**Kick-off: talking walking toy robot**

A toy brand that sells online wants a small robot for toddlers. The child poses it, talks to it and walks it along the floor by hand. Its present toys come back for three reasons: parts loosened in the post, flat cells, and cells put in the wrong way round. Plan for 60,000 a year.

What it must do:
- Record a short phrase and repeat it, and show by a light that it is awake.
- Show at least three expressions with its eyes, changed by the child.
- Turn its head 40° or more each way, and raise its arms 80° or more forward.
- Stand and sit unaided, and keep any pose it is given.
- Hold a pencil or a card of 20 g in either hand.
- Travel over hard indoor floors, pushed by hand.
- Need no more than 15 N on anything the child has to press.

Limits:
- At most 250 mm high, 150 mm wide and 90 mm deep with its arms down, to suit the mailing box.
- At most 400 g with cells.
- 4.5 V from three AAA cells (IEC LR03), which the brand packs fitted. A reversed cell must do no harm. The cells may be reached only with a tool, and no fastener may come loose from the door.
- The toy standard's abuse tests: a twist of 0.34 N m, a pull of 90 N and a push of 136 N. Nothing that fits the 31.7 mm small-parts cylinder may come free.
- Drops of 1 m in its box.

We have our own moulding, press, machining and assembly shops. Regular suppliers cover castings, wire goods, rubber, circuit boards, printing, sheet metal, textiles, extrusions and packaging.

The designer's answer:

## What a toddler does to it

The abuse tests set the structure. A 0.34 N m twist on a joint ends at its stop, so each stop sees the twist divided by its radius:

- neck: 0.34 / 0.009 = 38 N
- shoulder, at its backward stop: 0.34 / 0.0078 = 44 N
- claw: 0.34 / 0.0103 = 33 N
- hip: 0.34 / 0.007 = 49 N

The 90 N pull can act on any limb or ear. The 136 N push can land on the chest or the head button, where the child presses.

Holding a pose asks far less. With 20 g in the claw, 47 mm from the shoulder, the load is 0.02 × 9.81 × 0.047 = 0.009 N m. The arm, at an estimated 20 g and 30 mm, adds 0.006 N m.

## Choosing the layout

| Question | Chosen | Alternative, and why it loses |
|---|---|---|
| Travel | One 32 mm wheel in each sole | Two 12 mm wheels a foot: four small parts, each to be held against 90 N. A 32 mm wheel does not enter the 31.7 mm cylinder. |
| Eyes | A drum with four printed faces, turned a quarter at a press | A sliding strip: three 23 mm pictures and 46 mm of travel need 115 mm. The head has 61 mm inside, and about 91 mm if the toy grew to 250 mm. |
| Eyes, again | The same drum | Lit eyes: sixteen lamps at 10 mA draw 160 mA, as much again as speech, and their wires must cross the turning neck. |
| Joints | Flanged spigots shut in between two torso shells | Snap sockets must go in at assembly yet resist 90 N. A trapped shoulder flange is sheared at only 90 / (π × 12 × 1.9) = 1.3 MPa. |
| Cells | Three lying across the back | Standing cells need a bay 52 mm high, from z 75 to 127. That leaves 6 mm below the torso's top for a 28 mm speaker, so the toy would grow by more than 20 mm and tip over more easily. |

All electrics stay in the torso, so no wire crosses a joint. The child's push moves the toy, so there is no motor.

## Changing the eyes with one press

The head button slides 9.5 mm. Its acetal plunger carries a springy pawl that pushes a four-toothed ratchet between the eyes. A flat leaf lying on two teeth draws each face into register. A horn on the plunger stops the drum from running on.

The return spring has a rate of 70,000 × 0.8⁴ / (8 × 11.4³ × 4) = 0.6 N/mm. It is squeezed 3.3 mm when fitted and 12.8 mm with the button down, so it gives 2 to 8 N. Pawl and leaf add up to an estimated 4 N.

The pawl takes 1.8 mm of the tooth, and play in stem and axle can cost 0.9 mm of that. Its end slants 24°, so it slides off if a child holds the drum still.

## Holding a pose

- **Neck:** a 16 × 2 mm rubber ring, squeezed 0.3 mm, gives an estimated 0.2 N m. The range is 45° each way.
- **Shoulders:** a 9 × 2 mm ring gives an estimated 0.03 to 0.1 N m against the 0.015 N m needed. The range is 90° forward and 60° back.
- **Claws:** a 5.5 × 1.5 mm ring on the pivot post keeps the jaw where it is pushed. It opens 30°.
- **Hips:** friction alone gives no feel for upright, and legs 5° apart put the soles 58 × sin 5° = 5 mm out of line. So an acetal bridge drops into notches every 14°. At the 400 g limit, the body leaning 5° needs 0.32 × 9.81 × 0.08 × sin 5° = 0.02 N m over both hips. A bow of two notches, which the toes still support, needs 0.32 × 9.81 × 0.08 × sin 28° = 0.12 N m. A bridge 1.6 mm thick throughout would press with about 5 N at 10.5 mm radius, an estimated 0.05 N m a hip, and both hips would give only about 0.10. So its middle is 2.4 mm thick. That part is (2.4 / 1.6)³ = 3.4 times as stiff, and the whole bridge, with its thinner ends, about 3 times: 15 N and an estimated 0.15 N m a hip. If months bent in its notch slacken the acetal by half, both hips still give 2 × 0.15 / 2 = 0.15 N m. The price is a stiffer leg, which takes 0.15 / 0.058 = 2.6 N at the sole to turn.

The soles rise 1.05° from the heel, so ball and roller stand 0.6 mm proud. The toy stands on its heels and wheels, and rolls when it is tipped slightly forward.

## The chest button under 136 N

The lens travels 1.6 mm and lands on a ring screwed to three posts, so the board behind it takes only what the switch's cushion passes on. With a central push the most loaded screw carries 48 N. The arm beside it sees 48 × 3.6 / 8.8 = 20 MPa, which ABS stands. A push at the lens's lower edge, 20 mm off centre, is worse: the lower screw carries 136 × (11 + 20) / (11 + 26) = 114 N, and its arm sees 114 × 3.6 / 8.8 = 47 MPa, past the yield of ABS. The retainer's arms must be thicker. A silicone cushion closes the switch after 1 mm and limits its load to an estimated 6 N. Spring and cushion together ask about 8 N at the stop.

## Cells that cannot go wrong

Each plus contact lies 0.5 mm behind two ribs. A pip at least 0.8 mm high reaches it, but the flat end of a reversed cell does not. The slide switch opens the plus lead, so the toy can be posted with cells in and off. Two tabs and one screw hold the door, and an E-clip on the screw's waist keeps the screw with it.

## Materials and processes at 60,000 a year

That is about 240 toys a working day, all with sculpted skins, so the plastic pieces are moulded. Walls are mostly 2 mm, which serves the mass limit. Shells part on their seams, and the bearings of head and torso are half-round openings there, free of slides.

| Pieces | Material | Process, and what it asks |
|---|---|---|
| Head, torso, battery door, visor, ears, button, lens retainer and backing, clamps, switch cap | ABS | Moulded; drafted ribs and bosses along the pull |
| Arm and leg halves, jaws | ABS | Moulded; slides round the spigots, for the soles and for the jaw's hollow |
| Eye drum halves | ABS | Moulded, keyed one way and bonded |
| Lens, ball and roller halves | Polycarbonate | Moulded; ball and roller share two tools, in clear and white |
| Plunger, detents, ear hubs | Acetal | Moulded; it flexes and slides well |
| Battery contacts | Steel DC01, nickel-plated | Stamped from 0.4 mm strip |
| Cell springs | Spring steel, nickel-plated | Coiled; the plating takes solder |
| Return and chest springs | Stainless steel 304 | Coiled |
| Two boards | FR4 | Etched and soldered |

Bought: 28 mm speaker, 6 mm microphone and its boot, voice chip, controller, two lamps, two eye labels, both switches, the cushion, plugs and sockets, rubber rings, beads, cells, 27 tapping screws, and the door's screw, nut and clip.

## Ten wires and three plugs

Supply and speaker share a four-way plug, the chest board has three ways and the microphone two, so the plug that carries the supply fits no other socket. The tenth wire joins the cells to the slide switch. The leads from the back are about 120 mm long, so the back can lie beside the front while they are plugged in.

## Putting it together

1. Weld ball and roller, and shut them into the legs. Label the drum's halves and bond them. Screw the arms shut over their jaws.
2. Stake the visor into the face. Slide button, plunger and spring into the back of the head, where two ramps squeeze the spring onto its shelf. Add drum, detent and ears, and screw the head shut.
3. Lay the torso front face down in a nest. Add lens, retainer, boards and microphone, plug in the back, test, and put in the hip detents.
4. Lay in head, legs and arms, fold in the leads and drive five screws from the back.

The torso reopens with those five screws. The legs are bonded, so a damaged wheel means a new leg.

## Check against the brief

- **Size:** met; 220 mm high, within 133 mm wide, about 75 mm deep from claw to back of head.
- **Mass:** 370 g estimated, with cells of 11.5 g each; to be weighed.
- **Supply, reversed cell, door:** met; 3 × 1.5 = 4.5 V, a reversed cell stops 0.5 mm short of its plus contact, and the door opens with a screwdriver and keeps its screw.
- **Flat cells:** off in the post, but not shown for a toy left on. Its lamps alone draw 22 mA, so the controller must put them out and sleep; the standby current has to be worked out.
- **Speech and light:** to be tested, once the controller is programmed. At full volume, peaks of 0.6 A would pass a slide switch rated at 0.5 A. So the voice chip's volume is capped at the speaker's 0.5 W: √(2 × 0.5 × 8) = 2.8 V at the crest, and 2.8 / 8 = 0.35 A. Lamps and chips bring that to about 0.4 A. The switch still has to pass a life test. The resistors and other small parts of the boards are not drawn.
- **Expressions:** to be tested. A black label on each half of the drum has four eyes cut in it, awake, happy, asleep and cross, and the teal drum shows through. The returning pawl rocks the drum back an estimated 5 to 15° before the leaf recentres it.
- **Head and arm travel:** met one at a time, 45° and 90°. With an arm fully raised, the head cannot turn fully, because an ear meets the claw.
- **Standing, sitting, keeping poses:** to be tested. A standing bow of 28° needs 0.12 N m, and both hips give an estimated 0.15 even with slackened bridges. To sit, the arms must first be raised about 80°, or the boots meet the claws.
- **Holding 20 g:** missed. The claw's ring resists opening but does not squeeze. The jaw tips need soft rubber faces that stay pressed once the claw is shut; their grip has to be worked out, and they must not pull off, being small parts.
- **15 N to press:** to be tested; estimated at about 12 N at the head and 8 N at the chest.
- **Hard floors:** to be tested. With wheels only 0.6 mm proud, the soles will drag on carpet.
- **Twist, pull, push, small parts:** missed for an off-centre push on the chest, until the retainer is thickened. A 90 N pull sideways at a sole bends the hip's hollow spigot to 90 × 58 / 194 = 27 MPa, before the notch at its root. That notch, and the head button's stops under 136 N, must still be worked out; then all is to be tested.
- **1 m drops:** to be tested.

Open points, not yet in the model that follows:

- Soft faces of the jaw tips: they hold up release, since grip depends on them.
- Thicker arms on the lens retainer, and any radius that the hip spigots' roots prove to need: both come before release too.
- Small parts of the boards, among them resistors, fuse and reverse-battery MOSFET: they hold up release, since speech and light depend on them.

design.py (build123d, millimetres) builds the pieces and their assembly, and ends with product, the parts list, where each made piece names the folder of its shop programs. Its other words: bodies: what moves as one, the first standing still; joins: how the copies of a body hold; joints: a tree, each at 0 in the pose drawn; after: joints that move first; holds_by: the pair that keeps a setting, or hand, or load; lifted: off the floor for this move; rattles: tumbles in a closed room; stops: copies that meet at the end of a range; followers: pushed along until they touch; rolls: how it runs on the floor; springs: their two ends; cables: drawn only; order: each copy with the way it comes from, and how far; show: about six seconds of the product at work; along: threaded on before the wire is fixed; pushed: stays until it is moved on; bends: pressed aside as the other moves; yearly: how many are made in a year; spec: the ratings, loads, sizes and flows of such a product; turn: leaves its place by turning; tools: tool points with their payload. Part 1 of 3:

FILE: design.py
"""Talking toy robot: hand-posed limbs, changing eyes, a lit chest button, and a ball and a roller in the soles."""

import math
from bisect import bisect
from functools import cache
from itertools import accumulate, pairwise

from build123d import *


# Every shell is drawn as it is moulded: x across (on limbs, forward), y up, z the depth from its seam.
# A corner is (x, y) or (x, y, radius). A row of a sculpted body is (y, x from, x to, depth, fullness of the section).

WALL = 2
SKIN_DRAFT, DRAFT, RIB_DRAFT, WINDOW_DRAFT = 2, 1, 0.6, 3  # degrees on sculpted sides, on flat walls, on ribs and bosses, and in windows

# Head
HEIGHT = 220
EYE_Z = 169  # axis of the eye drum and of the ears
HEAD_YAW = 3
HEAD_ROWS = [(138.3, 23, 17), (138.5, 31, 22.5), (145, 34.5, 25), (156, 39, 28), (174, 40, 29), (193, 39.5, 28.5), (201, 32, 22), (201.8, 18, 11)]  # height, half width, depth
HEAD_FULL = 4.2
CROWN_ROWS, CROWN_BLEND = [(196, 29, 21.5), (201, 26, 20.5), (205, 19.5, 17.5), (206, 14, 14)], 4
COLLAR_R, COLLAR_X = 18.5, 42.4  # behind each ear
EAR_R, EAR_X, EAR_H = 19.4, 43, 10.3
BUTTON_R = 14.8
NOSE_R, NOSE_Z, NOSE_OUT = 4.2, 156.5, 30
VISOR = [(0, 162.5, 4), (10, 152, 7), (33.5, 152, 10), (34, 185.5, 11), (16, 191.5, 50)]  # one half, from the notch over the nose
VISOR_PROUD, VISOR_ROUND = 0.4, 0.8
EYE_X, EYE_W, EYE_H, EYE_CORNER = 18.3, 17, 23, 5
FUNNEL_FLARE = 20  # degrees
DRUM_R = 20.6

# Torso
NECK_R, NECK_Z = 18.8, 138
TORSO_ROWS = [(55, 22, 20, 27), (66, 31.5, 22, 28), (76, 38, 24.3, 28), (88, 40, 25.3, 28), (104, 39, 25.6, 28), (122, 35.8, 25, 28), (131.5, 33, 23, 24.5), (133.2, 27, 17, 18), (133.3, 19, 10, 10)]  # height, half width, chest, back
CHEST_FULL, BACK_FULL = 3.5, 5
BELLY_Z, BELLY_ROUND, CROTCH_BLEND = 73, 2.5, 2
FACET_OUT, FACET_SLOPE, FACET_SWEEP = 18.3, 43, 9  # the bevel over each thigh: its depth on the middle line, and its two angles
LENS_R, LENS_Z, LENS_OUT, LENS_DOME = 20.2, 106.7, 33, 4
EMBLEM_R = 9
BEZEL_R, BEZEL_OUT = 23.3, 28
SHIELD_R, SHIELD_TOP, SHIELD_PROUD, SHIELD_ROUND = 27.5, 130, 1.2, 1.2
STUD_X, STUD_Z, STUD_R, STUD_OUT = 17.5, 126, 3, 25  # imitation screw heads
BELT_Z, BELT_W, BELT_DEEP = 99, 0.6, 0.3
VENTS, VENT_L, VENT_W, VENT_ANGLE = [(26.3, 91), (28.4, 88.7)], 9.5, 1.4, 45
CROTCH_X, CROTCH_Z = 9.9, 36.6
CROTCH_FRONT = [(11, 37.2, 12), (21.5, 47, 22), (23.5, 58.5, 10), (25.5, 84)]  # depth, height
CROTCH_BACK = [(25.7, 37.8, 10), (26.6, 84)]  # it sits on this corner and on its heels
APRON = [(-5, 73.7), (13, 71.2, 10), (16, 61.5, 1), (25, 60.7), (32, 61)]  # lower edge of the back, behind the hips
BUCKLE_Z, BUCKLE = 69.5, [(-5, 8, 0.8), (5, 8, 0.8), (5, 4.5, 0.8), (-1.5, 4.5), (-1.5, -2.5, 0.8), (-5, -2.5, 0.8)]  # one of two raised hooks

# Arms, from the shoulder axis
SHOULDER_X, SHOULDER_Z, SHOULDER_TILT, LEFT_ARM_POSE = 48.7, 119.3, 7, -5
SHOULDER_R, SHOULDER_IN, SHOULDER_OUT = 17.3, 9, 12.3
CAP_PROUD, CAP_FROM, CAP_ARC = 0.7, 50, 125  # the armour cap on top of the shoulder
DISC_R, SLOT_W = 7, 1.4  # imitation screw heads on shoulders and ankles
ELBOW_AT, ELBOW_BEND, ELBOW_R, ELBOW_RIBS = (16.5, -18), 17, 8.3, (202, 220)
CLAW_AT, CLAW_R, CLAW_BORE, CLAW_HALF = (27.5, -38.5), 17.8, 8.3, 10
CLAW_TIP, CLAW_ROOT = 4, 131  # degrees round the ring
TIP_ROUND, CHEEK_RINGS = 0.8, (2.1, 4.2)
PIVOT_AT, PIVOT_R, PIVOT_HALF, TONGUE_HALF = (14.5, -23.5), 8.5, 10.5, 4

# Legs, from the seam
LEG_X, HIP_Z = 26, 58
HIP_R, HIP_IN, HIP_OUT, HIP_DISH_R = 14.3, 15.8, 11.5, 7.3
SHIN_ROWS = [(16, -21, 27, 24, 18), (27, -19.5, 24.5, 21.5, 16.5), (41, -15.5, 18.5, 15.5, 14), (51, -12, 14.5, 10, 12.5), (55, -8, 10, 6, 8)]  # height, heel, toe, outer side, inner side
SHIN_FULL, SHIN_BLEND = 2.9, 2.5
FOOT_ROWS = [(-3, -25.5, 43.7, 26.6, 23.3), (12, -24.5, 43.5, 26, 23), (22, -23, 42.5, 25, 22), (26.5, -20, 34, 21, 18), (27.8, -12, 20, 11, 10)]
FOOT_FULL = 3.7
SOLE_RISE = 1.05  # degrees from the heel, so that ball and roller stand 0.6 proud
SOLE = [(-32, 0.2), (-10, 7.5, 25), (22, 7.5, 25), (50, 1)]  # its vault, from heel to toe
WINDOW = (31, 30, 6)  # length, width, corner
BALL_R, BALL_AT = 16, (6, 16)
WELT_PROUD, WELT_SLOPE = 0.9, 3
WELT = [(-35, 13), (-18, 13, 8), (-11, 9, 8), (22, 9, 8), (30, 13, 8), (50, 13)]  # its upper edge from heel to toe, which steps down along the sides
PAD_ROWS = [(22, 5, 26.5, 6), (31, 5, 25, 7.5), (35.5, 5, 23.6, 10.5), (40.3, 5, 21.5, 7), (41, 5, 20.5, 6)]
ANKLE_AT, ANKLE_R, ANKLE_OUT, ANKLE_LEAN = (1, 18.5), 12.5, 26.3, 11

# Fits and fastenings
PLAY = 0.25  # between mouldings that move on each other
LIP, LIP_H, LIP_PLAY, SEAM_GAP = 1, 1.3, 0.08, 0.25  # the tongue of a seam, from the outside; the limbs show a shadow line
PAST = 2  # how far the room of a shell reaches past its seam
SCREW_D, SCREW_L, PILOT_D, CLEAR_D, BOSS_D = 2.6, 8, 2.15, 2.9, 5.4
WELL_D, WELL_WALL, WELL_FLOOR = 5.4, 1.3, 2
AXLE_D = 4
RING_CORD, RING_SQUEEZE = 2, 0.3  # friction rings of neck and shoulders

# Inside the head
HEAD_SCREWS = [(x, y) for y, half in ((194.5, 23), (143.8, 21)) for x in (-half, half)]
VISOR_PEGS, VISOR_SEAT, VISOR_TAB, PEG_D = [(x, y) for y in (194.4, 148.5) for x in (-12.5, 12.5)], 21, 1.6, 2.4
STAKE_D, STAKE_H = 4, 0.9
HEAD_FLOOR = 141.4  # thicker than the wall: it carries the neck
DRUM_FROM, DRUM_TO, DRUM_WALL, DRUM_GAP, DRUM_KEY, KEY_FLAT = 7, 29.3, 1.4, 0.7, 3.3, 1.1
CRADLE_X, CRADLE_PLAY = (29.9, 31.9), 0.15
LABEL_T, LABEL_HALF = 0.13, 10  # the film with the eyes: its thickness, and half its width
FACES, TOOTH_R, TOOTH_ROOT, TOOTH_BACK, TOOTH_AT = 4, 7.2, 3, 4.4, 33  # one tooth for each pair of eyes; its point is rounded off to a radius of 6.4
STROKE, SHELF_Z, SHELF_T, SHELF_HALF, SHELF_FROM = 9.5, 191, 1.7, 6.2, -4.5
RAMP_FROM, RAMP_TO, RAMP_RISE = -14, -7, 4  # lifts the return spring onto the shelf
BUTTON_FLANGE_R, BUTTON_FLANGE, BUTTON_ROOF = 16.3, 1.6, 217
BUTTON_Z = SHELF_Z + BUTTON_FLANGE_R * math.tan(math.radians(RIB_DRAFT)) + STROKE  # underside of its flange
STEM_FRONT, STEM_BACK, STEM_T, STEM_END, STEM_PEG, STEM_TOP, STEM_BAR = -2.4, 7.2, 3, 187, 3.8, 211.5, 1.5
STEM_MIDDLE, STEM_PLAY, STEM_RAIL = (STEM_FRONT + STEM_BACK) / 2, 0.15, 2.6
PAWL_T, PAWL_REACH, PAWL_W = 1.4, 3.8, 2.6  # it takes 1.8 mm of the tooth; the play of stem and axle can cost 0.9 of that
PAWL_SLANT = 24  # degrees on its end, so that it slides off the tooth of a drum that is held fast
PAWL_END, HORN_END = -4.2, 4.6  # the ends of pawl and horn, from the drum's axis, with the button down
DETENT_T, DETENT_W, DETENT_L, DETENT_SLOPE, DETENT_ROOT = 1.4, 11, 29.5, 16, (20, 25.5, -12.7, -9.3)
BARB = 0.15  # on the edges of what is pressed into a slot
RETURN_SPRING = dict(wire=0.8, outer=12.2, active_coils=4, free_length=22.2, fitted_length=STEM_TOP - STEM_BAR - SHELF_Z - 0.07)
SPRING_SEAT = STEM_TOP - STEM_BAR - RETURN_SPRING["fitted_length"]
HUB_R, HUB_FLANGE_R, HUB_SEAT = 6, 9, 1.5  # of each ear
NECK_JOURNAL_R, NECK_FLANGE_R, NECK_FLANGE, NECK_RING_R, NECK_RING_Z, NECK_TURN, NECK_LUG = 9.45, 13, (133.85, 135.75), 8, 132.3, 45, 11.5

# Inside the limbs
SPIGOT_R, FLANGE_R, FLANGE_T, LUG_R, SHOULDER_RING_R = 6, 8.5, 1.9, 11.5, 4.5
FLANGE_AT = SHOULDER_IN + WALL + 2 * PLAY
SHOULDER_RING_AT = FLANGE_AT + FLANGE_T + 1.4
SHOULDER_RANGE, SHOULDER_LUG = (-60, 90), (-6, 4)
POST_D, WEB_HALF, JAW_RING, JAW_OPENS = 5.5, 1.6, 1.5, 30
TAIL_AT, TAIL_W, TAIL_R, JAW_SQUEEZE = 222, 4.6, 11.4, 0.33
HIP_JOURNAL_R, HIP_BORE, DISC_FROM, DISC_TO, DETENT_R = 6.5, 7, 18.4, 22, 10.5
HIP_STEP, HIP_RANGE, NOTCH_R, NOTCH_DEEP, HIP_PRELOAD = 14, (-28, 84), 1.5, 0.55, 0.45
HIP_LUG, HIP_LUG_L, HIP_PLAY = (5.8, 8.2), 3.2, 0.15
HIP_LEAF_T, HIP_LEAF_W, HIP_LEAF_SPAN, HIP_LEAF_X, HIP_LEAF_SEAT = 1.6, 3.4, 24, 5.7, 12.6
HIP_LEAF_MIDDLE = (9, 0.8)  # half the length of its thick middle, and what that adds to the thickness: it holds a bow of two notches
LEG_PEGS, LEG_LIP_FROM = [(35, 13), (-16, 16), (0, 37)], 6.3
BALL_END_R, BALL_HALF, BALL_WALL, STUB_TO, WELD_LAP, WELD_SINK = 9.5, 14.2, 2.2, 18.7, 1.3, 0.3
BEAD_D, BEAD_RING, BEAD_SPREAD, BEAD_COLOURS = 4, 10.3, 26, {"Red": "#e0443c", "Yellow": "#f2c230", "Green": "#58b947", "Blue": "#2f7fd6"}

# Inside the torso
TORSO_SCREWS = [(-24, 124.5), (24, 124.5), (-32, 82), (32, 82), (0, 42)]
BOARD_T = 1.6
LENS_SEAT, LENS_FLANGE_R, LENS_WALL, LENS_TRAVEL, DISH_AT, EMBLEM_ROOF = 21.3, 22, 1.6, 1.6, 25.5, 28.5
LENS_KEY_R, LENS_KEY_W = 21.1, 2
RETAINER_SEAT, RETAINER_T, RETAINER_RING, RETAINER_POST_R, RETAINER_POST_ANGLES = 16.2, 2.4, (19.2, 20.7), 26, (25, 155, 270)
CUSHION_D, CUSHION_L, CUSHION_FREE = 3, 11, 3  # it works the switch after 1 mm, and presses it with about 6 N when the lens lands
LAMP_X = 13
CHEST_BOARD, CHEST_BOARD_OUT, CHEST_POST_X = (60, 16), 12, 26
WIRE_D = 0.9
CHEST_WIRES = [(-20 + 3.6 * k, -5) for k in range(3)]
CHEST_SPRING = dict(wire=0.7, outer=14, active_coils=3, free_length=16.5, fitted_length=EMBLEM_ROOF - RETAINER_SEAT)
MAIN_BOARD, MAIN_BOARD_Z, MAIN_BOARD_OUT, MAIN_HOLES = (47, 20), 86.5, 10, [(-19.5, -5), (19.5, -5)]
SOCKET_PITCH, SOCKET_Y = 2, 5.5
VOICE_CHIP_AT, CONTROLLER_AT = (-5, -4), (9.5, -4)
SOCKETS = {"back": (-11.5, 4), "chest": (7.5, 3), "microphone": (17.5, 2)}  # place on the board, and ways: the plug that carries the supply fits no other socket
MIC_D, MIC_H, MIC_SEAT, BOOT_D, BOOT_H, BOOT_FLOOR = 6, 2.7, 18.8, 8.2, 4, 1
CELL_D, CELL_L, CELL_PITCH, CELL_DEEP = 10.3, 44.3, 11.3, 19.3  # IEC LR03 (AAA): the bay takes 10.5 across, and 43.5 to 44.5 long
BAY_Z, BAY_HALF, BAY_FLOOR, BAY_WALL = 92, (26, 17), 13.8, 1.6
PIP_SLOT, PIP_RECESS = 4.2, 0.5  # IEC LR03: the pip, 3.8 across at most and 0.8 high at least, reaches the plus contact; the flat end of a reversed cell does not
DOOR_SEAT, DOOR_HALF, DOOR_TAB_X, DOOR_TAB_W, DOOR_SCREW_Z, DOOR_EAR_SEAT = 25, (27.4, 18.9), 20, 6, 69, 23
STRIP_T, CONTACT_W, CONTACT_H, POLE_D, POLE_H, TAG_W, TAG_L = 0.4, 10, 10.5, 2.4, 1.2, 3, 5
BARB_AT, BARB_L, PLATE_SLOT = 2, 1, 0.8
PLUS_AT = BAY_HALF[0] - STRIP_T - POLE_H
CELL_SPRING = dict(wire=0.5, outer=5.9, active_coils=3, free_length=8.8, fitted_length=BAY_HALF[0] - STRIP_T + PLUS_AT - CELL_L)  # 3 to 4.5 N on any cell, and elastic until it is solid
NUT_PEG_X, NUT_PEG_D, NUT_STAKE, NUT_SEAT, NUT_MOUTH = 3.5, 1.6, (3.4, 0.6), 21.1, 3.5
SPEAKER_Z, SPEAKER_SEAT, SPEAKER_SCREWS, CLAMP_T = 113, 11, [(-20, 117), (20, 117)], 2
GRILLE_D, GRILLE = 2.1, [((k - (count - 1) / 2) * 3.4, 115 + 3.1 * row) for row, count in enumerate((7, 6, 5)) for k in range(count)]
SWITCH_Z, SWITCH_BASE, SWITCH_SCREW_Z = 57, 17.5, 49.8

# Bought units
SPEAKER_D, SPEAKER_H, SPEAKER_RIM, SPEAKER_BACK = 28, 5, 2, 1.1
SWITCH_L, SWITCH_W, SWITCH_H, LEVER, SWITCH_TRAVEL = 11.6, 4, 5, (2.5, 2, 4), 2.5
DOOR_SCREW_D, DOOR_SCREW_L, DOOR_THREAD_L, WAIST_D, CLIP_D, CLIP_T = 2.5, 6, 3, 1.9, 4.5, 0.5
TACT_W, TACT_H, TACT_BODY, TACT_PINS, TACT_TRAVEL = 6, 5, 3.5, (6.5, 4.5), 0.25


def slope(degrees):
    return math.tan(math.radians(degrees))


def polar(radius, degrees, about=(0, 0)):
    return about[0] + radius * math.cos(math.radians(degrees)), about[1] + radius * math.sin(math.radians(degrees))


def outline(corners):
    """A face through the corners, each rounded by its radius."""
    ends = []
    for before, corner, after in zip([corners[-1], *corners], corners, [*corners[1:], corners[0]]):
        here = Vector(corner[:2])
        back, on = (Vector(before[:2]) - here).normalized(), (Vector(after[:2]) - here).normalized()
        half, radius = math.acos(max(-1, back.dot(on))) / 2, corner[2] if len(corner) > 2 else 0
        leg = radius / math.tan(half)
        ends.append((here + back * leg, here + (back + on).normalized() * (radius / math.sin(half) - radius), here + on * leg) if radius else (here,))
    edges = []
    for end, following in zip(ends, [*ends[1:], ends[0]]):
        edges += [Edge.make_three_point_arc(*end)] if len(end) > 1 else []
        edges.append(Edge.make_line(end[-1], following[0]))
    return Face(Wire(edges))


def grown(corners, by):
    """The same outline, larger all round."""
    way = 1 if sum(a[0] * b[1] - a[1] * b[0] for a, b in pairwise([*corners, corners[0]])) > 0 else -1
    out = []
    for before, corner, after in zip([corners[-1], *corners], corners, [*corners[1:], corners[0]]):
        into, on = (Vector(corner[:2]) - Vector(before[:2])).normalized(), (Vector(after[:2]) - Vector(corner[:2])).normalized()
        shift = Vector(into.Y + on.Y, -into.X - on.X) * (way * by / (1 + into.dot(on)))
        radius = max(corner[2] + by * math.copysign(1, way * into.cross(on).Z), 0.3) if len(corner) > 2 and corner[2] else 0
        out.append((corner[0] + shift.X, corner[1] + shift.Y, radius))
    return out


def oblong(x0, x1, y0, y1, radius=0):
    return [(x0, y0, radius), (x1, y0, radius), (x1, y1, radius), (x0, y1, radius)]


def both_sides(corners):
    """A symmetric outline from its right half."""
    return [*corners, *((-c[0], *c[1:]) for c in corners[::-1] if c[0])]


def prism(corners, z0, z1, draft=0):
    """The outline stands at z0 and widens toward z1 by the draft."""
    straight = Solid.extrude(Pos(0, 0, z0) * outline(corners), (0, 0, z1 - z0))
    if not draft:
        return straight
    sides = [face for face in straight.faces() if abs(face.normal_at().Z) < 0.5]
    return straight.draft(sides, Plane((0, 0, z0), z_dir=(0, 0, z1 - z0)), -draft)


def peg(x, y, z0, z1, d, draft=0):
    """A round boss, pin or hole of diameter d at z0, which widens toward z1 by the draft."""
    plane, length = Plane((x, y, z0), x_dir=(1, 0, 0), z_dir=(0, 0, z1 - z0)), abs(z1 - z0)
    return Solid.make_cone(d / 2, d / 2 + length * slope(draft), length, plane) if draft else Solid.make_cylinder(d / 2, length, plane)


def turned(profile, start=0, arc=360):
    """A profile of (radius, z) revolved about z."""
    return Solid.revolve(Rot(0, 0, start) * (Plane.XZ * outline(profile)), arc, Axis.Z)


def across(profile, half=60):
    """A profile of (depth, height) drawn out along x."""
    return Plane((0, 0, 0), x_dir=(0, 0, 1), z_dir=(-1, 0, 0)) * prism(profile, -half, half)


def deeper(solid, z=0):
    return solid.split(Plane.XY.offset(z), Keep.TOP)


def with_mirror(*solids):
    return [*solids, *(solid.mirror(Plane.YZ) for solid in solids)]


def faired(rows, wall=0):
    """Fine rows on the smooth curve that the given rows steer; with a wall, those of the room inside."""
    for _ in range(5):
        rows = [rows[0], *(tuple(u + (v - u) * t for u, v in zip(a, b)) for a, b in pairwise(rows) for t in (0.25, 0.75)), rows[-1]]
    if not wall:
        return rows
    low, high, room = rows[0][0], rows[-1][0], []
    for row in rows:
        y = low + wall + (row[0] - low) * (1 - 2 * wall / (high - low))
        near = [(r, math.sqrt(max(wall**2 - (r[0] - y) ** 2, 0))) for r in rows if abs(r[0] - y) <= wall + 1e-9]
        room.append((y, max(r[1] + t for r, t in near), min(r[2] - t for r, t in near), min(r[3] - t for r, t in near), row[4]))
    return room


def evenly(points, count):
    """So many points at equal steps along a fine line."""
    run = [0, *accumulate(math.dist(a, b) for a, b in pairwise(points))]
    spots = [(min(bisect(run, s := run[-1] * k / (count - 1)), len(run) - 1) - 1, s) for k in range(count)]
    return [tuple(u + (v - u) * (s - run[i]) / (run[i + 1] - run[i]) for u, v in zip(points[i], points[i + 1])) for i, s in spots]


def section(y, x0, x1, depth, full, past=0.6, tip=0):
    """Half a rounded section, which starts a little before the seam. Its sides lean in by the draft, and its plane tips."""
    fine = []
    for k in range(401):
        turn = math.pi / 2 * (1 - math.cos(k * math.pi / 400))
        z = (depth + past) * abs(math.sin(turn)) ** (2 / full) - past
        half = (x1 - x0) / 2 - z * slope(SKIN_DRAFT)
        fine.append(((x0 + x1) / 2 + half * math.copysign(abs(math.cos(turn)) ** (2 / full), math.cos(turn)), y + tip * z, z))
    points = evenly(fine, 21)
    return Wire([Edge.make_spline([Vector(p) for p in points], parameters=list(range(21))), Edge.make_line(points[-1], points[0])])


def body(rows, wall=0, count=24):
    """A sculpted half body from its seam outward, or with a wall the room inside it. Both of its ends have draft."""
    rows = evenly(faired(rows, wall), count)
    low, high = rows[0][0], rows[-1][0]
    sections = [section(*row, 2.5 if wall else 0.6, slope(DRAFT) * (low + high - 2 * row[0]) / (high - low)) for row in rows]
    return deeper(Solid.make_loft(sections), -PAST if wall else 0)


def barrel(radius, x0, x1, draft=DRAFT, round_off=0, past=0):
    """Half a barrel that lies along x in the seam. Its flat ends lean in by the draft, and the edge at x1 may be rounded."""
    lean = radius * slope(draft)
    with BuildPart() as half:
        add(Plane.YZ * Rot(0, 0, -90) * peg(0, 0, x0 - 3, x1 + 3, 2 * radius))
        if past:
            split(bisect_by=Plane.XY)
            add(Pos((x0 + x1) / 2, 0) * across([(0, -radius), (0, radius), (-past - 1, radius + 0.2), (-past - 1, -radius - 0.2)], (x1 - x0) / 2 + 3))
        add(Plane.XZ * prism([(x0 - 2 * lean, -2 * radius), (x1 + 2 * lean, -2 * radius), (x1 - 1.1 * lean, 1.1 * radius), (x0 + 1.1 * lean, 1.1 * radius)], -50, 50), mode=Mode.INTERSECT)
        if round_off:
            fillet(half.edges().sort_by(Axis.X)[-1], round_off)
    return deeper(half.part.solid(), -past)


def upright(solid):
    """Stands a barrel's axis along y."""
    return Rot(0, 0, 90) * solid


def seam_band(skin, outside, inside, z0, z1):
    """A band that follows the seam of a half body, from so far inside its outline to so far."""
    rim = max((face for face in skin.faces().filter_by(GeomType.PLANE) if abs(face.center().Z) < 1e-4), key=lambda face: face.area).outer_wire()
    splined = lambda edge: edge if edge.geom_type in (GeomType.LINE, GeomType.CIRCLE) else Edge.make_spline([edge @ (k / n) for n in [4 + round(edge.length)] for k in range(n + 1)])
    outer, inner = (Wire([splined(edge) for edge in rim.offset_2d(-by).edges()]) for by in (outside, inside))
    return Solid.extrude(Pos(0, 0, z0) * Face(outer, [inner]), (0, 0, z1 - z0))


def tongue(skin):
    return seam_band(skin, LIP, WALL + 0.5, -LIP_H, 0.2)


def rebate(skin):
    return seam_band(skin, LIP - LIP_PLAY, WALL + 0.6, -1, LIP_H + 0.2)


def creases(builder):
    """Where the solid that was added last meets the rest, off the seam."""
    return builder.edges(Select.NEW).filter_by(lambda edge: edge.center().Z > 0.1)


def boss(x, y, z0, z1):
    return peg(x, y, z0, z1, BOSS_D, RIB_DRAFT)


def tie(x, y):
    """A web from a boss to the wall below it."""
    return prism(oblong(x - 1.8, x + 1.8, y - 6, y), 0, 28, RIB_DRAFT)


def pilot(x, y, z0, z1):
    """The hole in which a tapping screw cuts its thread, with a lead-in."""
    way = 1 if z1 > z0 else -1
    return Pos(x, y, z0) * turned([(0, -way), (PILOT_D / 2 + 0.4, -way), (PILOT_D / 2 + 0.4, 0), (PILOT_D / 2, 0.5 * way), (PILOT_D / 2 - abs(z1 - z0) * slope(RIB_DRAFT), z1 - z0), (0, z1 - z0)])


def well(x, y, z0, z1, bore=None):
    """The tube down which a screw is driven."""
    return peg(x, y, z0, z1, (bore or WELL_D) + 2 * WELL_WALL, RIB_DRAFT)


def well_hole(x, y, z0, z1, bore=None):
    radius = (bore or WELL_D) / 2
    return Pos(x, y, z0) * turned([(0, -2), (CLEAR_D / 2, -2), (CLEAR_D / 2, WELL_FLOOR), (radius, WELL_FLOOR), (radius + (z1 - z0) * slope(RIB_DRAFT), z1 - z0), (0, z1 - z0)])


# ---------------------------------------------------------------- outer bodies
def head_rows(proud=0):
    return [(y, -half - proud, half + proud, depth + proud, HEAD_FULL) for y, half, depth in HEAD_ROWS]


@cache
def head_body(wall=0):
    """Half of the head with its crown and ear collars, or the room inside."""
    with BuildPart() as head:
        add(body(head_rows(), wall))
        add(body([(y, -half, half, depth, 2) for y, half, depth in CROWN_ROWS], wall, 10))
        if not wall:
            fillet(creases(head), CROWN_BLEND)
        add(with_mirror(Pos(0, EYE_Z) * barrel(COLLAR_R - wall, 25, COLLAR_X - wall, DRAFT, 0 if wall else 0.8, PAST * bool(wall))))
    return head.part


def torso_rows(front, proud=0):
    return [(y, -half - proud, half + proud, (chest if front else back) + proud, CHEST_FULL if front else BACK_FULL) for y, half, chest, back in TORSO_ROWS]


SHOULDER = Location((SHOULDER_X, SHOULDER_Z, 0), (0, 0, SHOULDER_TILT))  # in a torso shell, x along the shoulder's axis


def crotch_side(front):
    profile = CROTCH_FRONT if front else CROTCH_BACK
    return [(-8, CROTCH_Z - 0.2 * (1 + front)), *profile, (-8, profile[-1][1])]


def crotch(front, wall=0):
    """The narrow seat between the legs. One draft runs through both shells."""
    half, lean = CROTCH_X - wall, slope(RIB_DRAFT) * (-1 if front or wall else 1)
    with BuildPart() as seat:
        add(across(grown(crotch_side(front), -wall)))
        add(Plane.XZ * prism(both_sides([(half - 10 * lean, -10), (half + 30 * lean, 30)]), -100, 0), mode=Mode.INTERSECT)
        if not wall:
            fillet([e for e in seat.edges() if abs(e.center().X) > half - 1 and e.center().Z > -7 and e.center().Y < 79], 1.2)
    return deeper(seat.part.solid(), -PAST if wall else 0)


@cache
def torso_body(front, wall=0):
    """Half of the torso with its shoulder sockets, or the room inside."""
    with BuildPart() as torso:
        add(body(torso_rows(front), wall, 28))
        add(with_mirror(SHOULDER * barrel(SHOULDER_R - 0.2 - wall, -28, -SHOULDER_IN - PLAY - wall, DRAFT, 0 if wall else 0.8, PAST * bool(wall))))
    return torso.part


def under_belly(wall=0):
    """What the floor and the two bevels over the thighs take off the chest."""
    rise = 45 * slope(DRAFT)
    floor = across([(-5, 40), (40, 40), (40, BELLY_Z + wall + rise * 8 / 9), (-5, BELLY_Z + wall - rise / 9)])
    bevel = Pos(0, BELLY_Z, FACET_OUT) * Rot(0, FACET_SWEEP, 0) * Rot(FACET_SLOPE, 0, 0) * prism(oblong(-3, 50, -30, 30), -wall, 30)
    return [floor, *with_mirror(bevel)]


def slotted_disc(z):
    """What is cut away to leave an imitation screw head under the level z."""
    ring = turned([(0, z + 3), (0, z - 0.1), (DISC_R / 2, z - 0.1, 8), (DISC_R - 1.1, z - 1), (DISC_R - 0.4, z - 1), (DISC_R, z), (DISC_R + 0.5, z + 3)])
    return [ring, prism(oblong(-DISC_R + 0.8, DISC_R - 0.8, -SLOT_W / 2, SLOT_W / 2), z - 1.2, z + 1, 5)]


def shoulder_profile(outer):
    if outer:
        return [(0, -6), (SHOULDER_R + 0.45, -6), (SHOULDER_R - 0.8, 7.5, 4.5), (9, SHOULDER_OUT, 8), (0, SHOULDER_OUT)]
    return [(0, -6), (SHOULDER_R + 0.45, -6), (SHOULDER_R - 0.7, SHOULDER_IN, 2.5), (0, SHOULDER_IN)]


def claw_profile():
    return [(CLAW_BORE - 0.3, -6), (CLAW_R + 0.45, -6), (CLAW_R - 0.8, CLAW_HALF, 3.2), (CLAW_BORE + 0.5, CLAW_HALF, 2)]


def jaw_sector(root=CLAW_ROOT):
    """The part of the claw's ring that moves."""
    return [CLAW_AT, *(polar(30, angle, CLAW_AT) for angle in (CLAW_TIP, (CLAW_TIP + root) / 2, root))]


def tip_edges(builder, pivot=(0, 0)):
    """The rim of the face on which the two jaws meet."""
    middle = Vector(*polar((CLAW_R + CLAW_BORE) / 2, CLAW_TIP, CLAW_AT), CLAW_HALF / 2) - Vector(pivot)
    return builder.faces().sort_by_distance(middle)[0].edges().filter_by(lambda edge: edge.center().Z > 0.1)


@cache
def arm_body(outer, wall=0):
    """Half of an arm: shoulder, elbow and the fixed jaw of the claw; or the room inside."""
    shoulder = [(c[0] if 0 < k < len(shoulder_profile(outer)) - 1 else 0, *c[1:]) for k, c in enumerate(grown(shoulder_profile(outer), -wall))]
    with BuildPart() as arm:
        add(turned(shoulder, 90))
        with BuildSketch(Plane(Vector(ELBOW_AT), x_dir=Vector(polar(1, 140)), z_dir=Vector(polar(1, 50)))):
            with Locations((ELBOW_BEND, 0)):
                Circle(ELBOW_R - wall)
        revolve(axis=Axis(Vector(ELBOW_AT), (0, 0, 1)), revolution_arc=122)
        with BuildPart():
            add(Pos(CLAW_AT) * turned(grown(claw_profile(), -wall), 60))
            add(prism(grown(jaw_sector(), wall), 0, 12, DRAFT), mode=Mode.SUBTRACT)
            add(prism(grown(jaw_sector(), wall), 0, -6), mode=Mode.SUBTRACT)
        add(Pos(PIVOT_AT) * turned([(0, -4), (PIVOT_R + 0.15 - wall, -4), (PIVOT_R - 0.2 - wall, PIVOT_HALF - wall, 0.5 if wall else 1.5), (0, PIVOT_HALF - wall)]))
        split(bisect_by=Plane.XY.offset(-PAST if wall else 0))
    return arm.part


@cache
def arm_skin(outer):
    with BuildPart() as arm:
        add(arm_body(outer))
        fillet(tip_edges(arm), TIP_ROUND)
        cap = [(r + CAP_PROUD, z + CAP_PROUD * (z > 0), *rest) for r, z, *rest in shoulder_profile(outer)[1:3]]
        top = [(11, SHOULDER_OUT - 0.6), (10, 8)] if outer else [(15, SHOULDER_IN - 1)]
        add(deeper(turned([(15, -4), cap[0], cap[1] if outer else (cap[1][0], SHOULDER_IN - 1, 1.5), *top], CAP_FROM, CAP_ARC)))
        for angle in ELBOW_RIBS:
            add(deeper(Solid.make_torus(ELBOW_R - 0.5, 1.7, Plane(Vector(polar(ELBOW_BEND, angle, ELBOW_AT)), x_dir=(0, 0, -1), z_dir=Vector(polar(1, angle + 90))))))
        if outer:
            add(slotted_disc(SHOULDER_OUT), mode=Mode.SUBTRACT)
            add([Pos(*PIVOT_AT, PIVOT_HALF) * turned([(r - 0.55, 0.1), (r - 0.25, -0.3), (r + 0.25, -0.3), (r + 0.55, 0.1)]) for r in CHEEK_RINGS], mode=Mode.SUBTRACT)
    return arm.part


def leg_rows(rows, outer, full, proud=0):
    return [(y, heel - proud, toe + proud, (out if outer else inner) + proud, full) for y, heel, toe, out, inner in rows]


def above_sole(y, draft=RIB_DRAFT):
    return across([(-5, y - 5 * slope(draft)), (35, y + 35 * slope(draft)), (35, 90), (-5, 90)])


def above_floor():
    return above_sole(0).rotate(Axis((FOOT_ROWS[0][1], 0, 0), (0, 0, 1)), SOLE_RISE)


@cache
def leg_body(outer, wall=0, blend=0):
    """Half of a leg: hip barrel, shin and foot, still open below the sole; or the room inside."""
    end = (HIP_OUT if outer else HIP_IN) - wall
    with BuildPart() as leg:
        add(body(leg_rows(SHIN_ROWS, outer, SHIN_FULL), wall, 12))
        add(body(leg_rows(FOOT_ROWS, outer, FOOT_FULL), wall, 16))
        if blend:
            fillet(creases(leg), blend)
        if outer:  # the scoop round the hip
            add(Pos(0, HIP_Z) * turned([(0, 7 - wall), (HIP_R + 0.9 + wall, 7 - wall), (HIP_R + 4.5 + wall, 20), (0, 20)], 90), mode=Mode.SUBTRACT)
        add(body([(*row, 5) for row in PAD_ROWS], wall, 14))
        if outer:
            add(ANKLE * turned([(0, -9), (ANKLE_R + 2.4 - wall, -9), (ANKLE_R - 0.6 - wall, -1.4 * wall, 1.5), (0, -1.4 * wall)], -90))
        add(Pos(0, HIP_Z) * deeper(turned([(0, -4), (HIP_R + 0.1 - wall, -4), (HIP_R - 0.3 - wall, end, (5 if outer else 2.5) - wall), (0, end)], -90), -PAST if wall else 0))
    return leg.part


ANKLE = Location((*ANKLE_AT, ANKLE_OUT), (-ANKLE_LEAN, 0, 0))


@cache
def leg_skin(outer):
    with BuildPart() as welt:
        add(body(leg_rows(FOOT_ROWS, outer, FOOT_FULL, WELT_PROUD), 0, 16))
        add(prism([*WELT, (WELT[-1][0], 40), (WELT[0][0], 40)], -1, 30, WELT_SLOPE), mode=Mode.SUBTRACT)
    with BuildPart() as leg:
        add(leg_body(outer, blend=SHIN_BLEND))
        add(welt.part)
        if outer:
            add([ANKLE * cut for cut in slotted_disc(0)], mode=Mode.SUBTRACT)
            add(Pos(0, HIP_Z) * turned([(0, HIP_OUT - 0.7), (HIP_DISH_R - 0.8, HIP_OUT - 0.7), (HIP_DISH_R + 0.8, HIP_OUT + 0.7), (0, HIP_OUT + 0.7)]), mode=Mode.SUBTRACT)
        add(above_floor(), mode=Mode.INTERSECT)
    return leg.part


def vent_slots():
    slot = prism(oblong(-VENT_L / 2, VENT_L / 2, -VENT_W / 2, VENT_W / 2, VENT_W / 2 - 0.1), MIC_SEAT + 0.6, 29, DRAFT)
    return with_mirror(*(Location((x, y, 0), (0, 0, VENT_ANGLE)) * slot for x, y in VENTS))


def shield(sunk=0):
    """The raised field round the lens."""
    corners = both_sides([(SHIELD_R - 2.5, LENS_Z - SHIELD_R + 2.5, SHIELD_R - 2.6), (SHIELD_R - 2, SHIELD_TOP - 2, 3)])
    with BuildPart() as field:
        add(body(torso_rows(True, SHIELD_PROUD - sunk), 0, 28))
        add(prism(grown(corners, -sunk), 28, 17, 20), mode=Mode.INTERSECT)
        fillet(field.faces().sort_by(Axis.Z)[-1].edges(), SHIELD_ROUND - sunk)
    return field.part


def bezel(sunk=0):
    return Pos(0, LENS_Z) * turned([(0, 22), (BEZEL_R + 0.8 - sunk, 22), (BEZEL_R - 0.3 - sunk, BEZEL_OUT - sunk, 1.2 - sunk), (0, BEZEL_OUT - sunk)])


@cache
def torso_blank(front):
    """Half of the torso with its neck and its seat, before its ornaments."""
    with BuildPart() as torso:
        add(torso_body(front))
        add(under_belly() if front else apron_cut(), mode=Mode.SUBTRACT)
        if front:
            fillet(torso.edges().filter_by(lambda edge: edge.center().Y < MAIN_BOARD_Z and edge.center().Z > 10 and abs(edge.center().X) > 1), BELLY_ROUND)
        add(crotch(front))
        if front:
            fillet(creases(torso).filter_by(lambda edge: edge.center().Y < BELLY_Z + 7), CROTCH_BLEND)
        add(upright(barrel(NECK_R, 129, NECK_Z, DRAFT, 0.6)))
    return torso.part


@cache
def torso_skin(front):
    belt = min(faired(torso_rows(front, -BELT_DEEP)), key=lambda row: abs(row[0] - BELT_Z))
    with BuildPart() as torso:
        add([torso_blank(front), *([shield(), bezel()] if front else [])])
        with BuildPart(mode=Mode.SUBTRACT):  # the fine line round the waist, which runs over shield and bezel to the lens
            add(prism(oblong(-45, 45, BELT_Z - BELT_W / 2, BELT_Z + BELT_W / 2), -0.5, 30))
            add([Solid.extrude(Face(section(BELT_Z - 1, *belt[1:])), (0, 2, 0)), *([shield(BELT_DEEP), bezel(BELT_DEEP)] if front else [])], mode=Mode.SUBTRACT)
        if front:
            stud = Location((STUD_X, STUD_Z, STUD_OUT), (-10, 6, -50))
            add(with_mirror(stud * turned([(0, -2.5), (STUD_R + 0.9, -2.5), (STUD_R, 0.2, 0.5), (0, 0.2)])))
            add(with_mirror(stud * prism(oblong(-2, 2, -0.35, 0.35), -0.3, 1, 14)), mode=Mode.SUBTRACT)
            buckle = Location((0, BUCKLE_Z, 25.1), (4.5, 0, 0))
            add([buckle * Rot(0, 0, turn) * prism(BUCKLE, 0, -1.3, 12) for turn in (0, 180)])
    return torso.part


def eye_funnels(wall=0):
    window = grown(oblong(EYE_X - EYE_W / 2, EYE_X + EYE_W / 2, EYE_Z - EYE_H / 2, EYE_Z + EYE_H / 2, EYE_CORNER), wall - 4 * slope(FUNNEL_FLARE))
    return with_mirror(prism(window, 13.5 + 0.5 * bool(wall), 33, FUNNEL_FLARE))


# ---------------------------------------------------------------- head
def visor_window():
    return prism(grown(both_sides(VISOR), -0.2), 32, 17, WINDOW_DRAFT)


def head_bores(beyond=1):
    """Half-round openings in the seam of the head: button, ears and neck."""
    ear = Pos(0, EYE_Z) * barrel(HUB_R + PLAY, COLLAR_X - 5, COLLAR_X + beyond, 5, 0, 2)
    return [upright(barrel(BUTTON_R + PLAY, 196, 207 + beyond, 5, 0, 2)), *with_mirror(ear), upright(barrel(6.4, 129 - beyond, 143, 5, 0, 2))]


def head_half(front, inner):
    """What both head shells share: the hollow half with the button's collar and half of the neck's spigot."""
    ceiling = BUTTON_Z + BUTTON_FLANGE + BUTTON_FLANGE_R * slope(RIB_DRAFT)
    with BuildPart() as room:
        add(head_body(WALL))
        add([across([(-5, ceiling + 5 * slope(RIB_DRAFT)), (30, ceiling - 30 * slope(RIB_DRAFT)), (30, 210), (-5, 210)]), prism(oblong(-20, 20, 130, HEAD_FLOOR), -5, 30, 2 * DRAFT), *inner], mode=Mode.SUBTRACT)
    with BuildPart() as half:
        add(head_body())
        if front:
            add(tongue(head_body()))
        else:
            add([rebate(head_body()), *(prism(band, -1, LIP_H + 0.2) for band in (oblong(-19.5, 19.5, ceiling - 1, ceiling + 0.8), oblong(-18, 18, HEAD_FLOOR - 1.3, HEAD_FLOOR + 0.5)))], mode=Mode.SUBTRACT)
        add(room.part, mode=Mode.SUBTRACT)
        groove = NECK_RING_Z - 1.3
        steps = (NECK_JOURNAL_R, NECK_FLANGE[1] - 0.5, 139.1), (NECK_FLANGE_R, *NECK_FLANGE), (NECK_RING_R, groove - 0.5, NECK_FLANGE[0] + 0.5), (NECK_RING_R + 0.6, groove - 1.2, groove)
        add([upright(barrel(*step, RIB_DRAFT)) for step in steps])
    return half.part


@cache
def head_front_moulding():
    pads = [peg(x, y, VISOR_SEAT, 30, 4.6, DRAFT) for x, y in VISOR_PEGS]
    with BuildPart() as front:
        add(head_half(True, [*(boss(x, y, 0, 30) for x, y in HEAD_SCREWS), *(tie(x, y) for x, y in HEAD_SCREWS if y < EYE_Z), *pads]))
        with BuildPart():  # the lug that limits the neck's turn
            add(upright(barrel(NECK_FLANGE_R + 3, *NECK_FLANGE, RIB_DRAFT)))
            add(prism(oblong(-NECK_LUG, NECK_LUG, 120, 150), 5, 18), mode=Mode.INTERSECT)
        add(deeper(Pos(0, NOSE_Z, NOSE_OUT - NOSE_R) * Solid.make_sphere(NOSE_R), NOSE_OUT - NOSE_R + 0.6))
        add([visor_window(), *head_bores(), *(pilot(x, y, 0, 17) for x, y in HEAD_SCREWS)], mode=Mode.SUBTRACT)
    return front.part


def make_head_front(staked=True):
    """The face. Its four pegs are melted over the visor's tabs."""
    under = VISOR_SEAT - VISOR_TAB
    with BuildPart() as front:
        add(head_front_moulding())
        tip = under - (0 if staked else STAKE_H * (STAKE_D / PEG_D) ** 2)
        add([peg(x, y, VISOR_SEAT + 1, tip, PEG_D + 0.1, -DRAFT) for x, y in VISOR_PEGS])
        if staked:
            add([peg(x, y, under, under - STAKE_H, STAKE_D) for x, y in VISOR_PEGS])
    return front.part


def detent_pocket():
    return oblong(-DETENT_W / 2, DETENT_W / 2, EYE_Z + DETENT_ROOT[2], EYE_Z + DETENT_ROOT[3])


def spring_shelf():
    """The seat of the button's spring, slotted for the plunger. Its two webs run on as ramps, which squeeze the spring as the button is slid in."""
    top = lambda depth: (depth, SHELF_Z + depth * slope(RIB_DRAFT))
    nose = SHELF_Z - RAMP_RISE
    side = across([(RAMP_FROM, nose), (RAMP_FROM, nose - 1), (27, SHELF_Z - 11), top(27), top(RAMP_TO)])
    with BuildPart() as shelf:
        add(prism(oblong(-SHELF_HALF, SHELF_HALF, SHELF_Z - SHELF_T, SHELF_Z + 2), SHELF_FROM, 28, RIB_DRAFT))
        add(with_mirror(prism(oblong(SHELF_HALF - 1.7, SHELF_HALF - 0.5, 170, SHELF_Z + 1), RAMP_FROM - 1, 28, RIB_DRAFT)))
        add(side, mode=Mode.INTERSECT)
        add(Plane.XZ * prism(both_sides([(STEM_T / 2 + 0.35, SHELF_FROM - 1), (STEM_T / 2 + 0.2, STEM_BACK + STEM_PLAY)]), -SHELF_Z - 2, -SHELF_Z + 4), mode=Mode.SUBTRACT)
    return shelf.part


def make_head_rear():
    """The back of the head carries the eye drum, its detent and the button's spring."""
    reach = AXLE_D / 2 + CRADLE_PLAY
    cradles = with_mirror(prism(oblong(*CRADLE_X, EYE_Z - 5, EYE_Z + 5), -reach - 0.8, 24.5, RIB_DRAFT))
    fork = [(reach, reach - 0.02, reach - 0.1), (-1.5, reach + 0.02), (-4, reach + 1)]
    with BuildPart() as rear:
        add(head_half(False, [*(well(x, y, 0, 30) for x, y in HEAD_SCREWS), prism(grown(detent_pocket(), 1.4), DETENT_ROOT[0], 30, DRAFT)]))
        add([spring_shelf(), *cradles])
        add(with_mirror(Pos(sum(CRADLE_X) / 2, EYE_Z) * across([*fork, *((c[0], -c[1], *c[2:]) for c in fork[::-1])][::-1], 1.5)), mode=Mode.SUBTRACT)
        add([prism(detent_pocket(), DETENT_ROOT[0] - 1, DETENT_ROOT[1]), *head_bores(), *(well_hole(x, y, 0, 30) for x, y in HEAD_SCREWS)], mode=Mode.SUBTRACT)
    return rear.part


def drum_room():
    return Pos(0, EYE_Z) * (Plane.YZ * Rot(0, 0, -90) * peg(0, 0, -CRADLE_X[0] + 0.2, CRADLE_X[0] - 0.2, 2 * (DRUM_R + DRUM_GAP)))


def visor_blank():
    return prism(grown(both_sides(VISOR), -0.35), 32, 12, WINDOW_DRAFT)


def visor_tab(x, y):
    inward = 1 if y < EYE_Z else -1
    return oblong(x - 3, x + 3, *sorted((y - 2.8 * inward, y + 5.8 * inward)), 1.5)


def make_visor():
    """Goggles with two funnels. Ribs on their back keep the drum in its cradles, guide the plunger and stop the front of the button."""
    posts = [prism(grown(visor_tab(x, y), 0.3), VISOR_SEAT - VISOR_TAB - 0.3, 30, DRAFT) for x, y in VISOR_PEGS]
    keepers = with_mirror(prism(oblong(*CRADLE_X, EYE_Z - 1.7, EYE_Z + 1.7), AXLE_D / 2 + CRADLE_PLAY + 0.05, 24, RIB_DRAFT))
    guide = prism(oblong(-2.5, 2.5, STEM_END + 0.2, STEM_END + 1.7), PLAY - STEM_FRONT, 27, RIB_DRAFT)
    with BuildPart() as room:
        add(body(head_rows(), WALL))
        add([*eye_funnels(1.6), *posts, prism(oblong(-0.6, 0.6, SHELF_Z - 12, SHELF_Z), 0, 30, RIB_DRAFT)], mode=Mode.SUBTRACT)
    with BuildPart() as visor:
        add(body(head_rows(VISOR_PROUD)))
        add(visor_blank(), mode=Mode.INTERSECT)
        add(eye_funnels(), mode=Mode.SUBTRACT)
        fillet(visor.faces().sort_by(Axis.Z)[-1].edges(), VISOR_ROUND)
        add([room.part, drum_room()], mode=Mode.SUBTRACT)
        add([*keepers, guide, *(prism(visor_tab(x, y), VISOR_SEAT - VISOR_TAB, VISOR_SEAT) for x, y in VISOR_PEGS)])
        add([peg(x, y, 15, VISOR_SEAT + 0.5, PEG_D + 0.2) for x, y in VISOR_PEGS], mode=Mode.SUBTRACT)
    return visor.part


def drum_cup():
    """One eye's half of the drum, from the middle of the head outward, with its axle."""
    lean = (DRUM_TO - DRUM_FROM) * slope(RIB_DRAFT)
    floor = DRUM_FROM + DRUM_WALL
    with BuildPart() as cup:
        add(turned([(0, DRUM_FROM), (DRUM_R - lean, DRUM_FROM, 1), (DRUM_R, DRUM_TO), (DRUM_R - DRUM_WALL + 0.2, DRUM_TO), (DRUM_R - DRUM_WALL - lean, floor, 0.5), (AXLE_D / 2 + 0.2, floor),
                    (AXLE_D / 2, DRUM_TO), (AXLE_D / 2, CRADLE_X[1] + 0.3), (AXLE_D / 2 - 0.4, CRADLE_X[1] + 0.7), (0, CRADLE_X[1] + 0.7)], 45))
        gusset = Plane.XZ * prism([(1, floor - 0.5), (8, floor - 0.5), (2.6, DRUM_TO - 4), (1, DRUM_TO - 4)], -2, 2) & prism(oblong(0, 9, -0.45, 0.45), DRUM_TO, DRUM_FROM, RIB_DRAFT)
        add([Rot(0, 0, turn) * gusset.solid() for turn in range(0, 360, 90)])
    return cup.part


def drum_key():
    """A square that lacks one corner, so that the faces of the two eyes go together in step only."""
    corner = DRUM_KEY / math.sqrt(2)
    square = [(KEY_FLAT, KEY_FLAT - corner), (KEY_FLAT, corner - KEY_FLAT), (0, corner), (-corner, 0), (0, -corner)]
    return [tuple(Vector(c).rotate(Axis.Z, TOOTH_AT + 45))[:2] for c in square]


def make_ratchet_drum():
    teeth = [corner for k in range(FACES) for turn in [TOOTH_AT + 360 / FACES * k] for corner in ((*polar(TOOTH_BACK, turn - 42), 5), (*polar(TOOTH_R, turn), 0.4), polar(TOOTH_ROOT, turn))]
    with BuildPart() as half:
        add(drum_cup())
        add(prism(grown(teeth, -DRUM_FROM * slope(RIB_DRAFT)), -DRUM_FROM, DRUM_FROM, RIB_DRAFT))
        add(prism(drum_key(), DRUM_FROM, -DRUM_FROM - 1, RIB_DRAFT), mode=Mode.SUBTRACT)
    return half.part


def make_keyed_drum():
    with BuildPart() as half:
        add(drum_cup())
        add(prism([(-x, y) for x, y in drum_key()], DRUM_FROM - 7, DRUM_FROM + 0.5, RIB_DRAFT))
        chamfer(half.edges().group_by(Axis.Z)[0], 0.4)
    return half.part


def make_left_eye_label():
    """A black film round its half of the drum, about the drum's axis. The drum shows through four eyes: awake, happy, asleep and cross."""
    radius = lambda z: DRUM_R - (DRUM_TO - z) * slope(RIB_DRAFT)
    ends = (EYE_X - LABEL_HALF, EYE_X + LABEL_HALF)
    eyes = [oblong(-4.5, 4.5, -6.5, 6.5, 4.4), both_sides([(0, 1), (4.6, -3.6, 1), (6.4, -1.8, 1), (0, 4.6, 2)]), oblong(-6, 6, -1.2, 1.2, 1.1), [(-5.5, -5, 3), (5.5, -5, 3), (5.5, 5.5, 1.5), (-5.5, 0, 1.5)]]
    with BuildPart() as label:
        add(turned([*((radius(z), z) for z in ends), *((radius(z) + LABEL_T, z) for z in ends[::-1])], 45.5, 359))
        add([Location(Plane((0, 0, EYE_X), x_dir=(0, 0, 1), z_dir=(*polar(1, 180 - 90 * k), 0))) * prism(eye, 15, 25) for k, eye in enumerate(eyes)], mode=Mode.SUBTRACT)
    return label.part


def make_right_eye_label():
    return mirror(make_left_eye_label(), Plane.YZ)


def make_head_button():
    """From the underside of its flange."""
    top, roof, skirt = HEIGHT - BUTTON_Z, BUTTON_ROOF - BUTTON_Z, BUTTON_R - WALL
    with BuildPart() as button:
        add(turned([(0, top), (5, top, 18), (BUTTON_R - 0.25, top - 4, 4.5), (BUTTON_R, BUTTON_FLANGE), (BUTTON_FLANGE_R, BUTTON_FLANGE), (BUTTON_FLANGE_R, 0), (skirt + 0.1, 0),
                    (skirt - 0.2, top - 5.4, 2.5), (7, roof), (3.7, roof), (3.5, STEM_TOP - BUTTON_Z), (STEM_PEG / 2 + 0.3, STEM_TOP - BUTTON_Z), (STEM_PEG / 2 - 0.035, STEM_TOP - BUTTON_Z + 0.5),
                    (STEM_PEG / 2 - 0.035, roof + 0.5), (0, roof + 0.5)]))
    return button.part


def make_plunger():
    """About the drum's axis, x toward the back. The spring drops over its blade onto its bar, the pawl turns the drum, and the horn keeps it from running on."""
    end, top, root = STEM_END - EYE_Z, STEM_TOP - EYE_Z, SHELF_Z - SHELF_T - EYE_Z
    tip, point, leaf, outer = PAWL_END + STROKE, HORN_END + STROKE, STEM_BACK - PAWL_T, RETURN_SPRING["outer"] / 2 + 0.2
    horn = [(STEM_FRONT, end - 0.3, 1), (-0.2, point, 0.5), (1, point, 0.5), (3, root + 0.6, 1)]
    pawl = [(leaf, root + 0.6, 1), (leaf, tip + 5.5, 3), (PAWL_REACH, tip + 0.4), (PAWL_REACH, tip), (PAWL_REACH + PAWL_W, tip - PAWL_W * slope(PAWL_SLANT), 0.3), (STEM_BACK, tip + 4, 3)]
    bar = [(STEM_BACK, top - STEM_BAR), (STEM_MIDDLE + outer, top - STEM_BAR), (STEM_MIDDLE + outer, top), (STEM_MIDDLE - outer, top), (STEM_MIDDLE - outer, top - STEM_BAR), (STEM_FRONT, top - STEM_BAR)]
    with BuildPart() as plunger:
        add(prism([*horn, *pawl, *bar], -STEM_T / 2, STEM_T / 2))
        add(prism(oblong(STEM_FRONT + STEM_RAIL, STEM_BACK - STEM_RAIL, root + 4, top - 3, 2), -STEM_T, STEM_T), mode=Mode.SUBTRACT)  # cored out, so that it cools straight
        add(Plane.ZX * turned([(0, top), (STEM_PEG / 2, top), (STEM_PEG / 2, top + 4.5), (STEM_PEG / 2 - 0.4, top + 5), (0, top + 5)]))
    return plunger.part

def make_drum_detent():
    """A flat leaf that presses on two teeth with 0.8 N, and so draws the drum into register from half a step either way. It is drawn unbent, 0.5 into the teeth, about the drum's axis, and its root is barbed."""
    x0, x1, y0, y1 = DETENT_ROOT
    upper, lower = (x0 + 1, y1 - 1), (x0 + 1, y1 - 1 - DETENT_T / math.cos(math.radians(DETENT_SLOPE)))
    barbs = [[(x, y0 - BARB), (x + 1.5, y0 + 0.1), (x + 1.5, y1 - 0.1), (x, y1 + BARB)] for x in (x0 + 1, x0 + 3)]
    with BuildPart() as detent:
        add(prism([(x0, y0), (x1 - 0.5, y0), (x1, y0 + 0.5), (x1, y1 - 0.5), (x1 - 0.5, y1), (x0, y1)], 0, DETENT_W / 2, -RIB_DRAFT))
        add(prism([upper, *((*polar(DETENT_L, 180 - DETENT_SLOPE, side), 0.4) for side in (upper, lower)), lower], 0, DETENT_W / 2 - 0.3, -RIB_DRAFT))
        fillet(creases(detent).filter_by(lambda edge: edge.length > DETENT_W / 4), 0.5)
        add([prism(barb, 0, 2) for barb in barbs])
        mirror(about=Plane.XY)
    return detent.part


def make_ear():
    """A dome with a screw boss, from its rim."""
    with BuildPart() as ear:
        add(turned([(0, EAR_H), (7, EAR_H, 25), (EAR_R - 0.3, EAR_H - 4, 4.6), (EAR_R, 0), (EAR_R - WALL + 0.1, 0), (EAR_R - WALL - 0.2, EAR_H - 5.5, 2.6), (6.7, EAR_H - WALL, 20),
                    (BOSS_D / 2 + 0.1, EAR_H - WALL, 0.4), (BOSS_D / 2, HUB_SEAT), (0, HUB_SEAT)]))
        add(pilot(0, 0, HUB_SEAT, EAR_H - 1.5), mode=Mode.SUBTRACT)
    return ear.part


def make_ear_hub():
    """The ear's journal and flange, from the ear's rim."""
    under = COLLAR_X - WALL - PLAY - EAR_X
    with BuildPart() as hub:
        add(turned([(CLEAR_D / 2, 0), (CLEAR_D / 2, HUB_SEAT), (BOSS_D / 2 + 0.1, HUB_SEAT), (BOSS_D / 2 + 0.2, HUB_SEAT + 1.1), (BOSS_D / 2 + 0.5, HUB_SEAT + 1.5), (4.4, HUB_SEAT + 1.5), (4.5, HUB_SEAT), (HUB_R, HUB_SEAT, 0.4),
                    (HUB_R + 0.06, under), (HUB_FLANGE_R, under), (HUB_FLANGE_R, under - 1.6), (4.3, under - 1.6), (4.2, 0)]))
    return hub.part


# ---------------------------------------------------------------- torso
def torso_bores(beyond=1):
    """Half-round bearings in the seam of the torso: neck, shoulders and hips."""
    shoulder = SHOULDER * barrel(SPIGOT_R + PLAY, -FLANGE_AT - 1, -SHOULDER_IN + beyond, 5, 0, 2)
    hip = Pos(0, HIP_Z) * barrel(HIP_JOURNAL_R + HIP_PLAY, CROTCH_X - 4, CROTCH_X + beyond, 5, 0, 2)
    return [upright(barrel(NECK_RING_R + RING_CORD - RING_SQUEEZE, 128, NECK_Z + beyond, 5, 0, 2)), *with_mirror(shoulder, hip)]


def ring_mouth(radius, x0, x1):
    """The lead-in at the seam of a half-round seat along x, so that a friction ring is not pinched."""
    side = [(-1, radius + 0.7), (2.4, radius - 0.6)]
    return Pos((x0 + x1) / 2, 0) * across([*side, *((z, -y) for z, y in side[::-1])], (x1 - x0) / 2)


def neck_mouth():
    return upright(ring_mouth(NECK_RING_R + RING_CORD - RING_SQUEEZE, 129, NECK_FLANGE[0] + 0.5))


def shoulder_cradles():
    """The ribs in which the shoulders' friction rings are squeezed."""
    seat = SHOULDER_RING_R + RING_CORD - RING_SQUEEZE
    with BuildPart() as cradle:
        add(prism(oblong(-SHOULDER_RING_AT - 1.1, -SHOULDER_RING_AT + 0.9, -10, 10), 0, 28, RIB_DRAFT))
        add([barrel(seat, -20, -10, 0, 0, 1), ring_mouth(seat, -20, -10)], mode=Mode.SUBTRACT)
    return with_mirror(SHOULDER * cradle.part.solid())


def shoulder_stops():
    """Two ribs in the back for each shoulder, faced to its lug at the ends of its range."""
    ribs = [prism(oblong(-SHOULDER_RING_AT, -SHOULDER_IN - 1, *sorted((way * (FLANGE_R + PLAY), way * (FLANGE_R + 2.2)))), 0, 20, RIB_DRAFT) for way in (-1, 1)]
    lugs = [Rot(end, 0, 0) * prism(oblong(-20, 0, *SHOULDER_LUG), 0, -15) for end in SHOULDER_RANGE]
    return with_mirror(*(SHOULDER * (rib - lug).solid() for rib, lug in zip(ribs, lugs)))


def neck_room():
    return upright(barrel(NECK_R - WALL, NECK_FLANGE[0] - PLAY, NECK_FLANGE[1] + PLAY, RIB_DRAFT, 0, PAST))


def hip_leaf_places():
    return [(x, HIP_Z + y) for x in (-HIP_LEAF_X, HIP_LEAF_X) for y in (-HIP_LEAF_SPAN / 2, HIP_LEAF_SPAN / 2)]


MIC_AT = (-VENTS[0][0], VENTS[0][1])
CHEST_POSTS = [(x, LENS_Z) for x in (-CHEST_POST_X, CHEST_POST_X)]
RETAINER_POSTS = [polar(RETAINER_POST_R, angle, (0, LENS_Z)) for angle in RETAINER_POST_ANGLES]
MAIN_POSTS = [(x, MAIN_BOARD_Z + y) for x, y in MAIN_HOLES]


def lens_bore(beyond=1):
    return peg(0, LENS_Z, BEZEL_OUT + beyond, LENS_SEAT - 1, 2 * (LENS_R + PLAY) - 0.3, RIB_DRAFT)
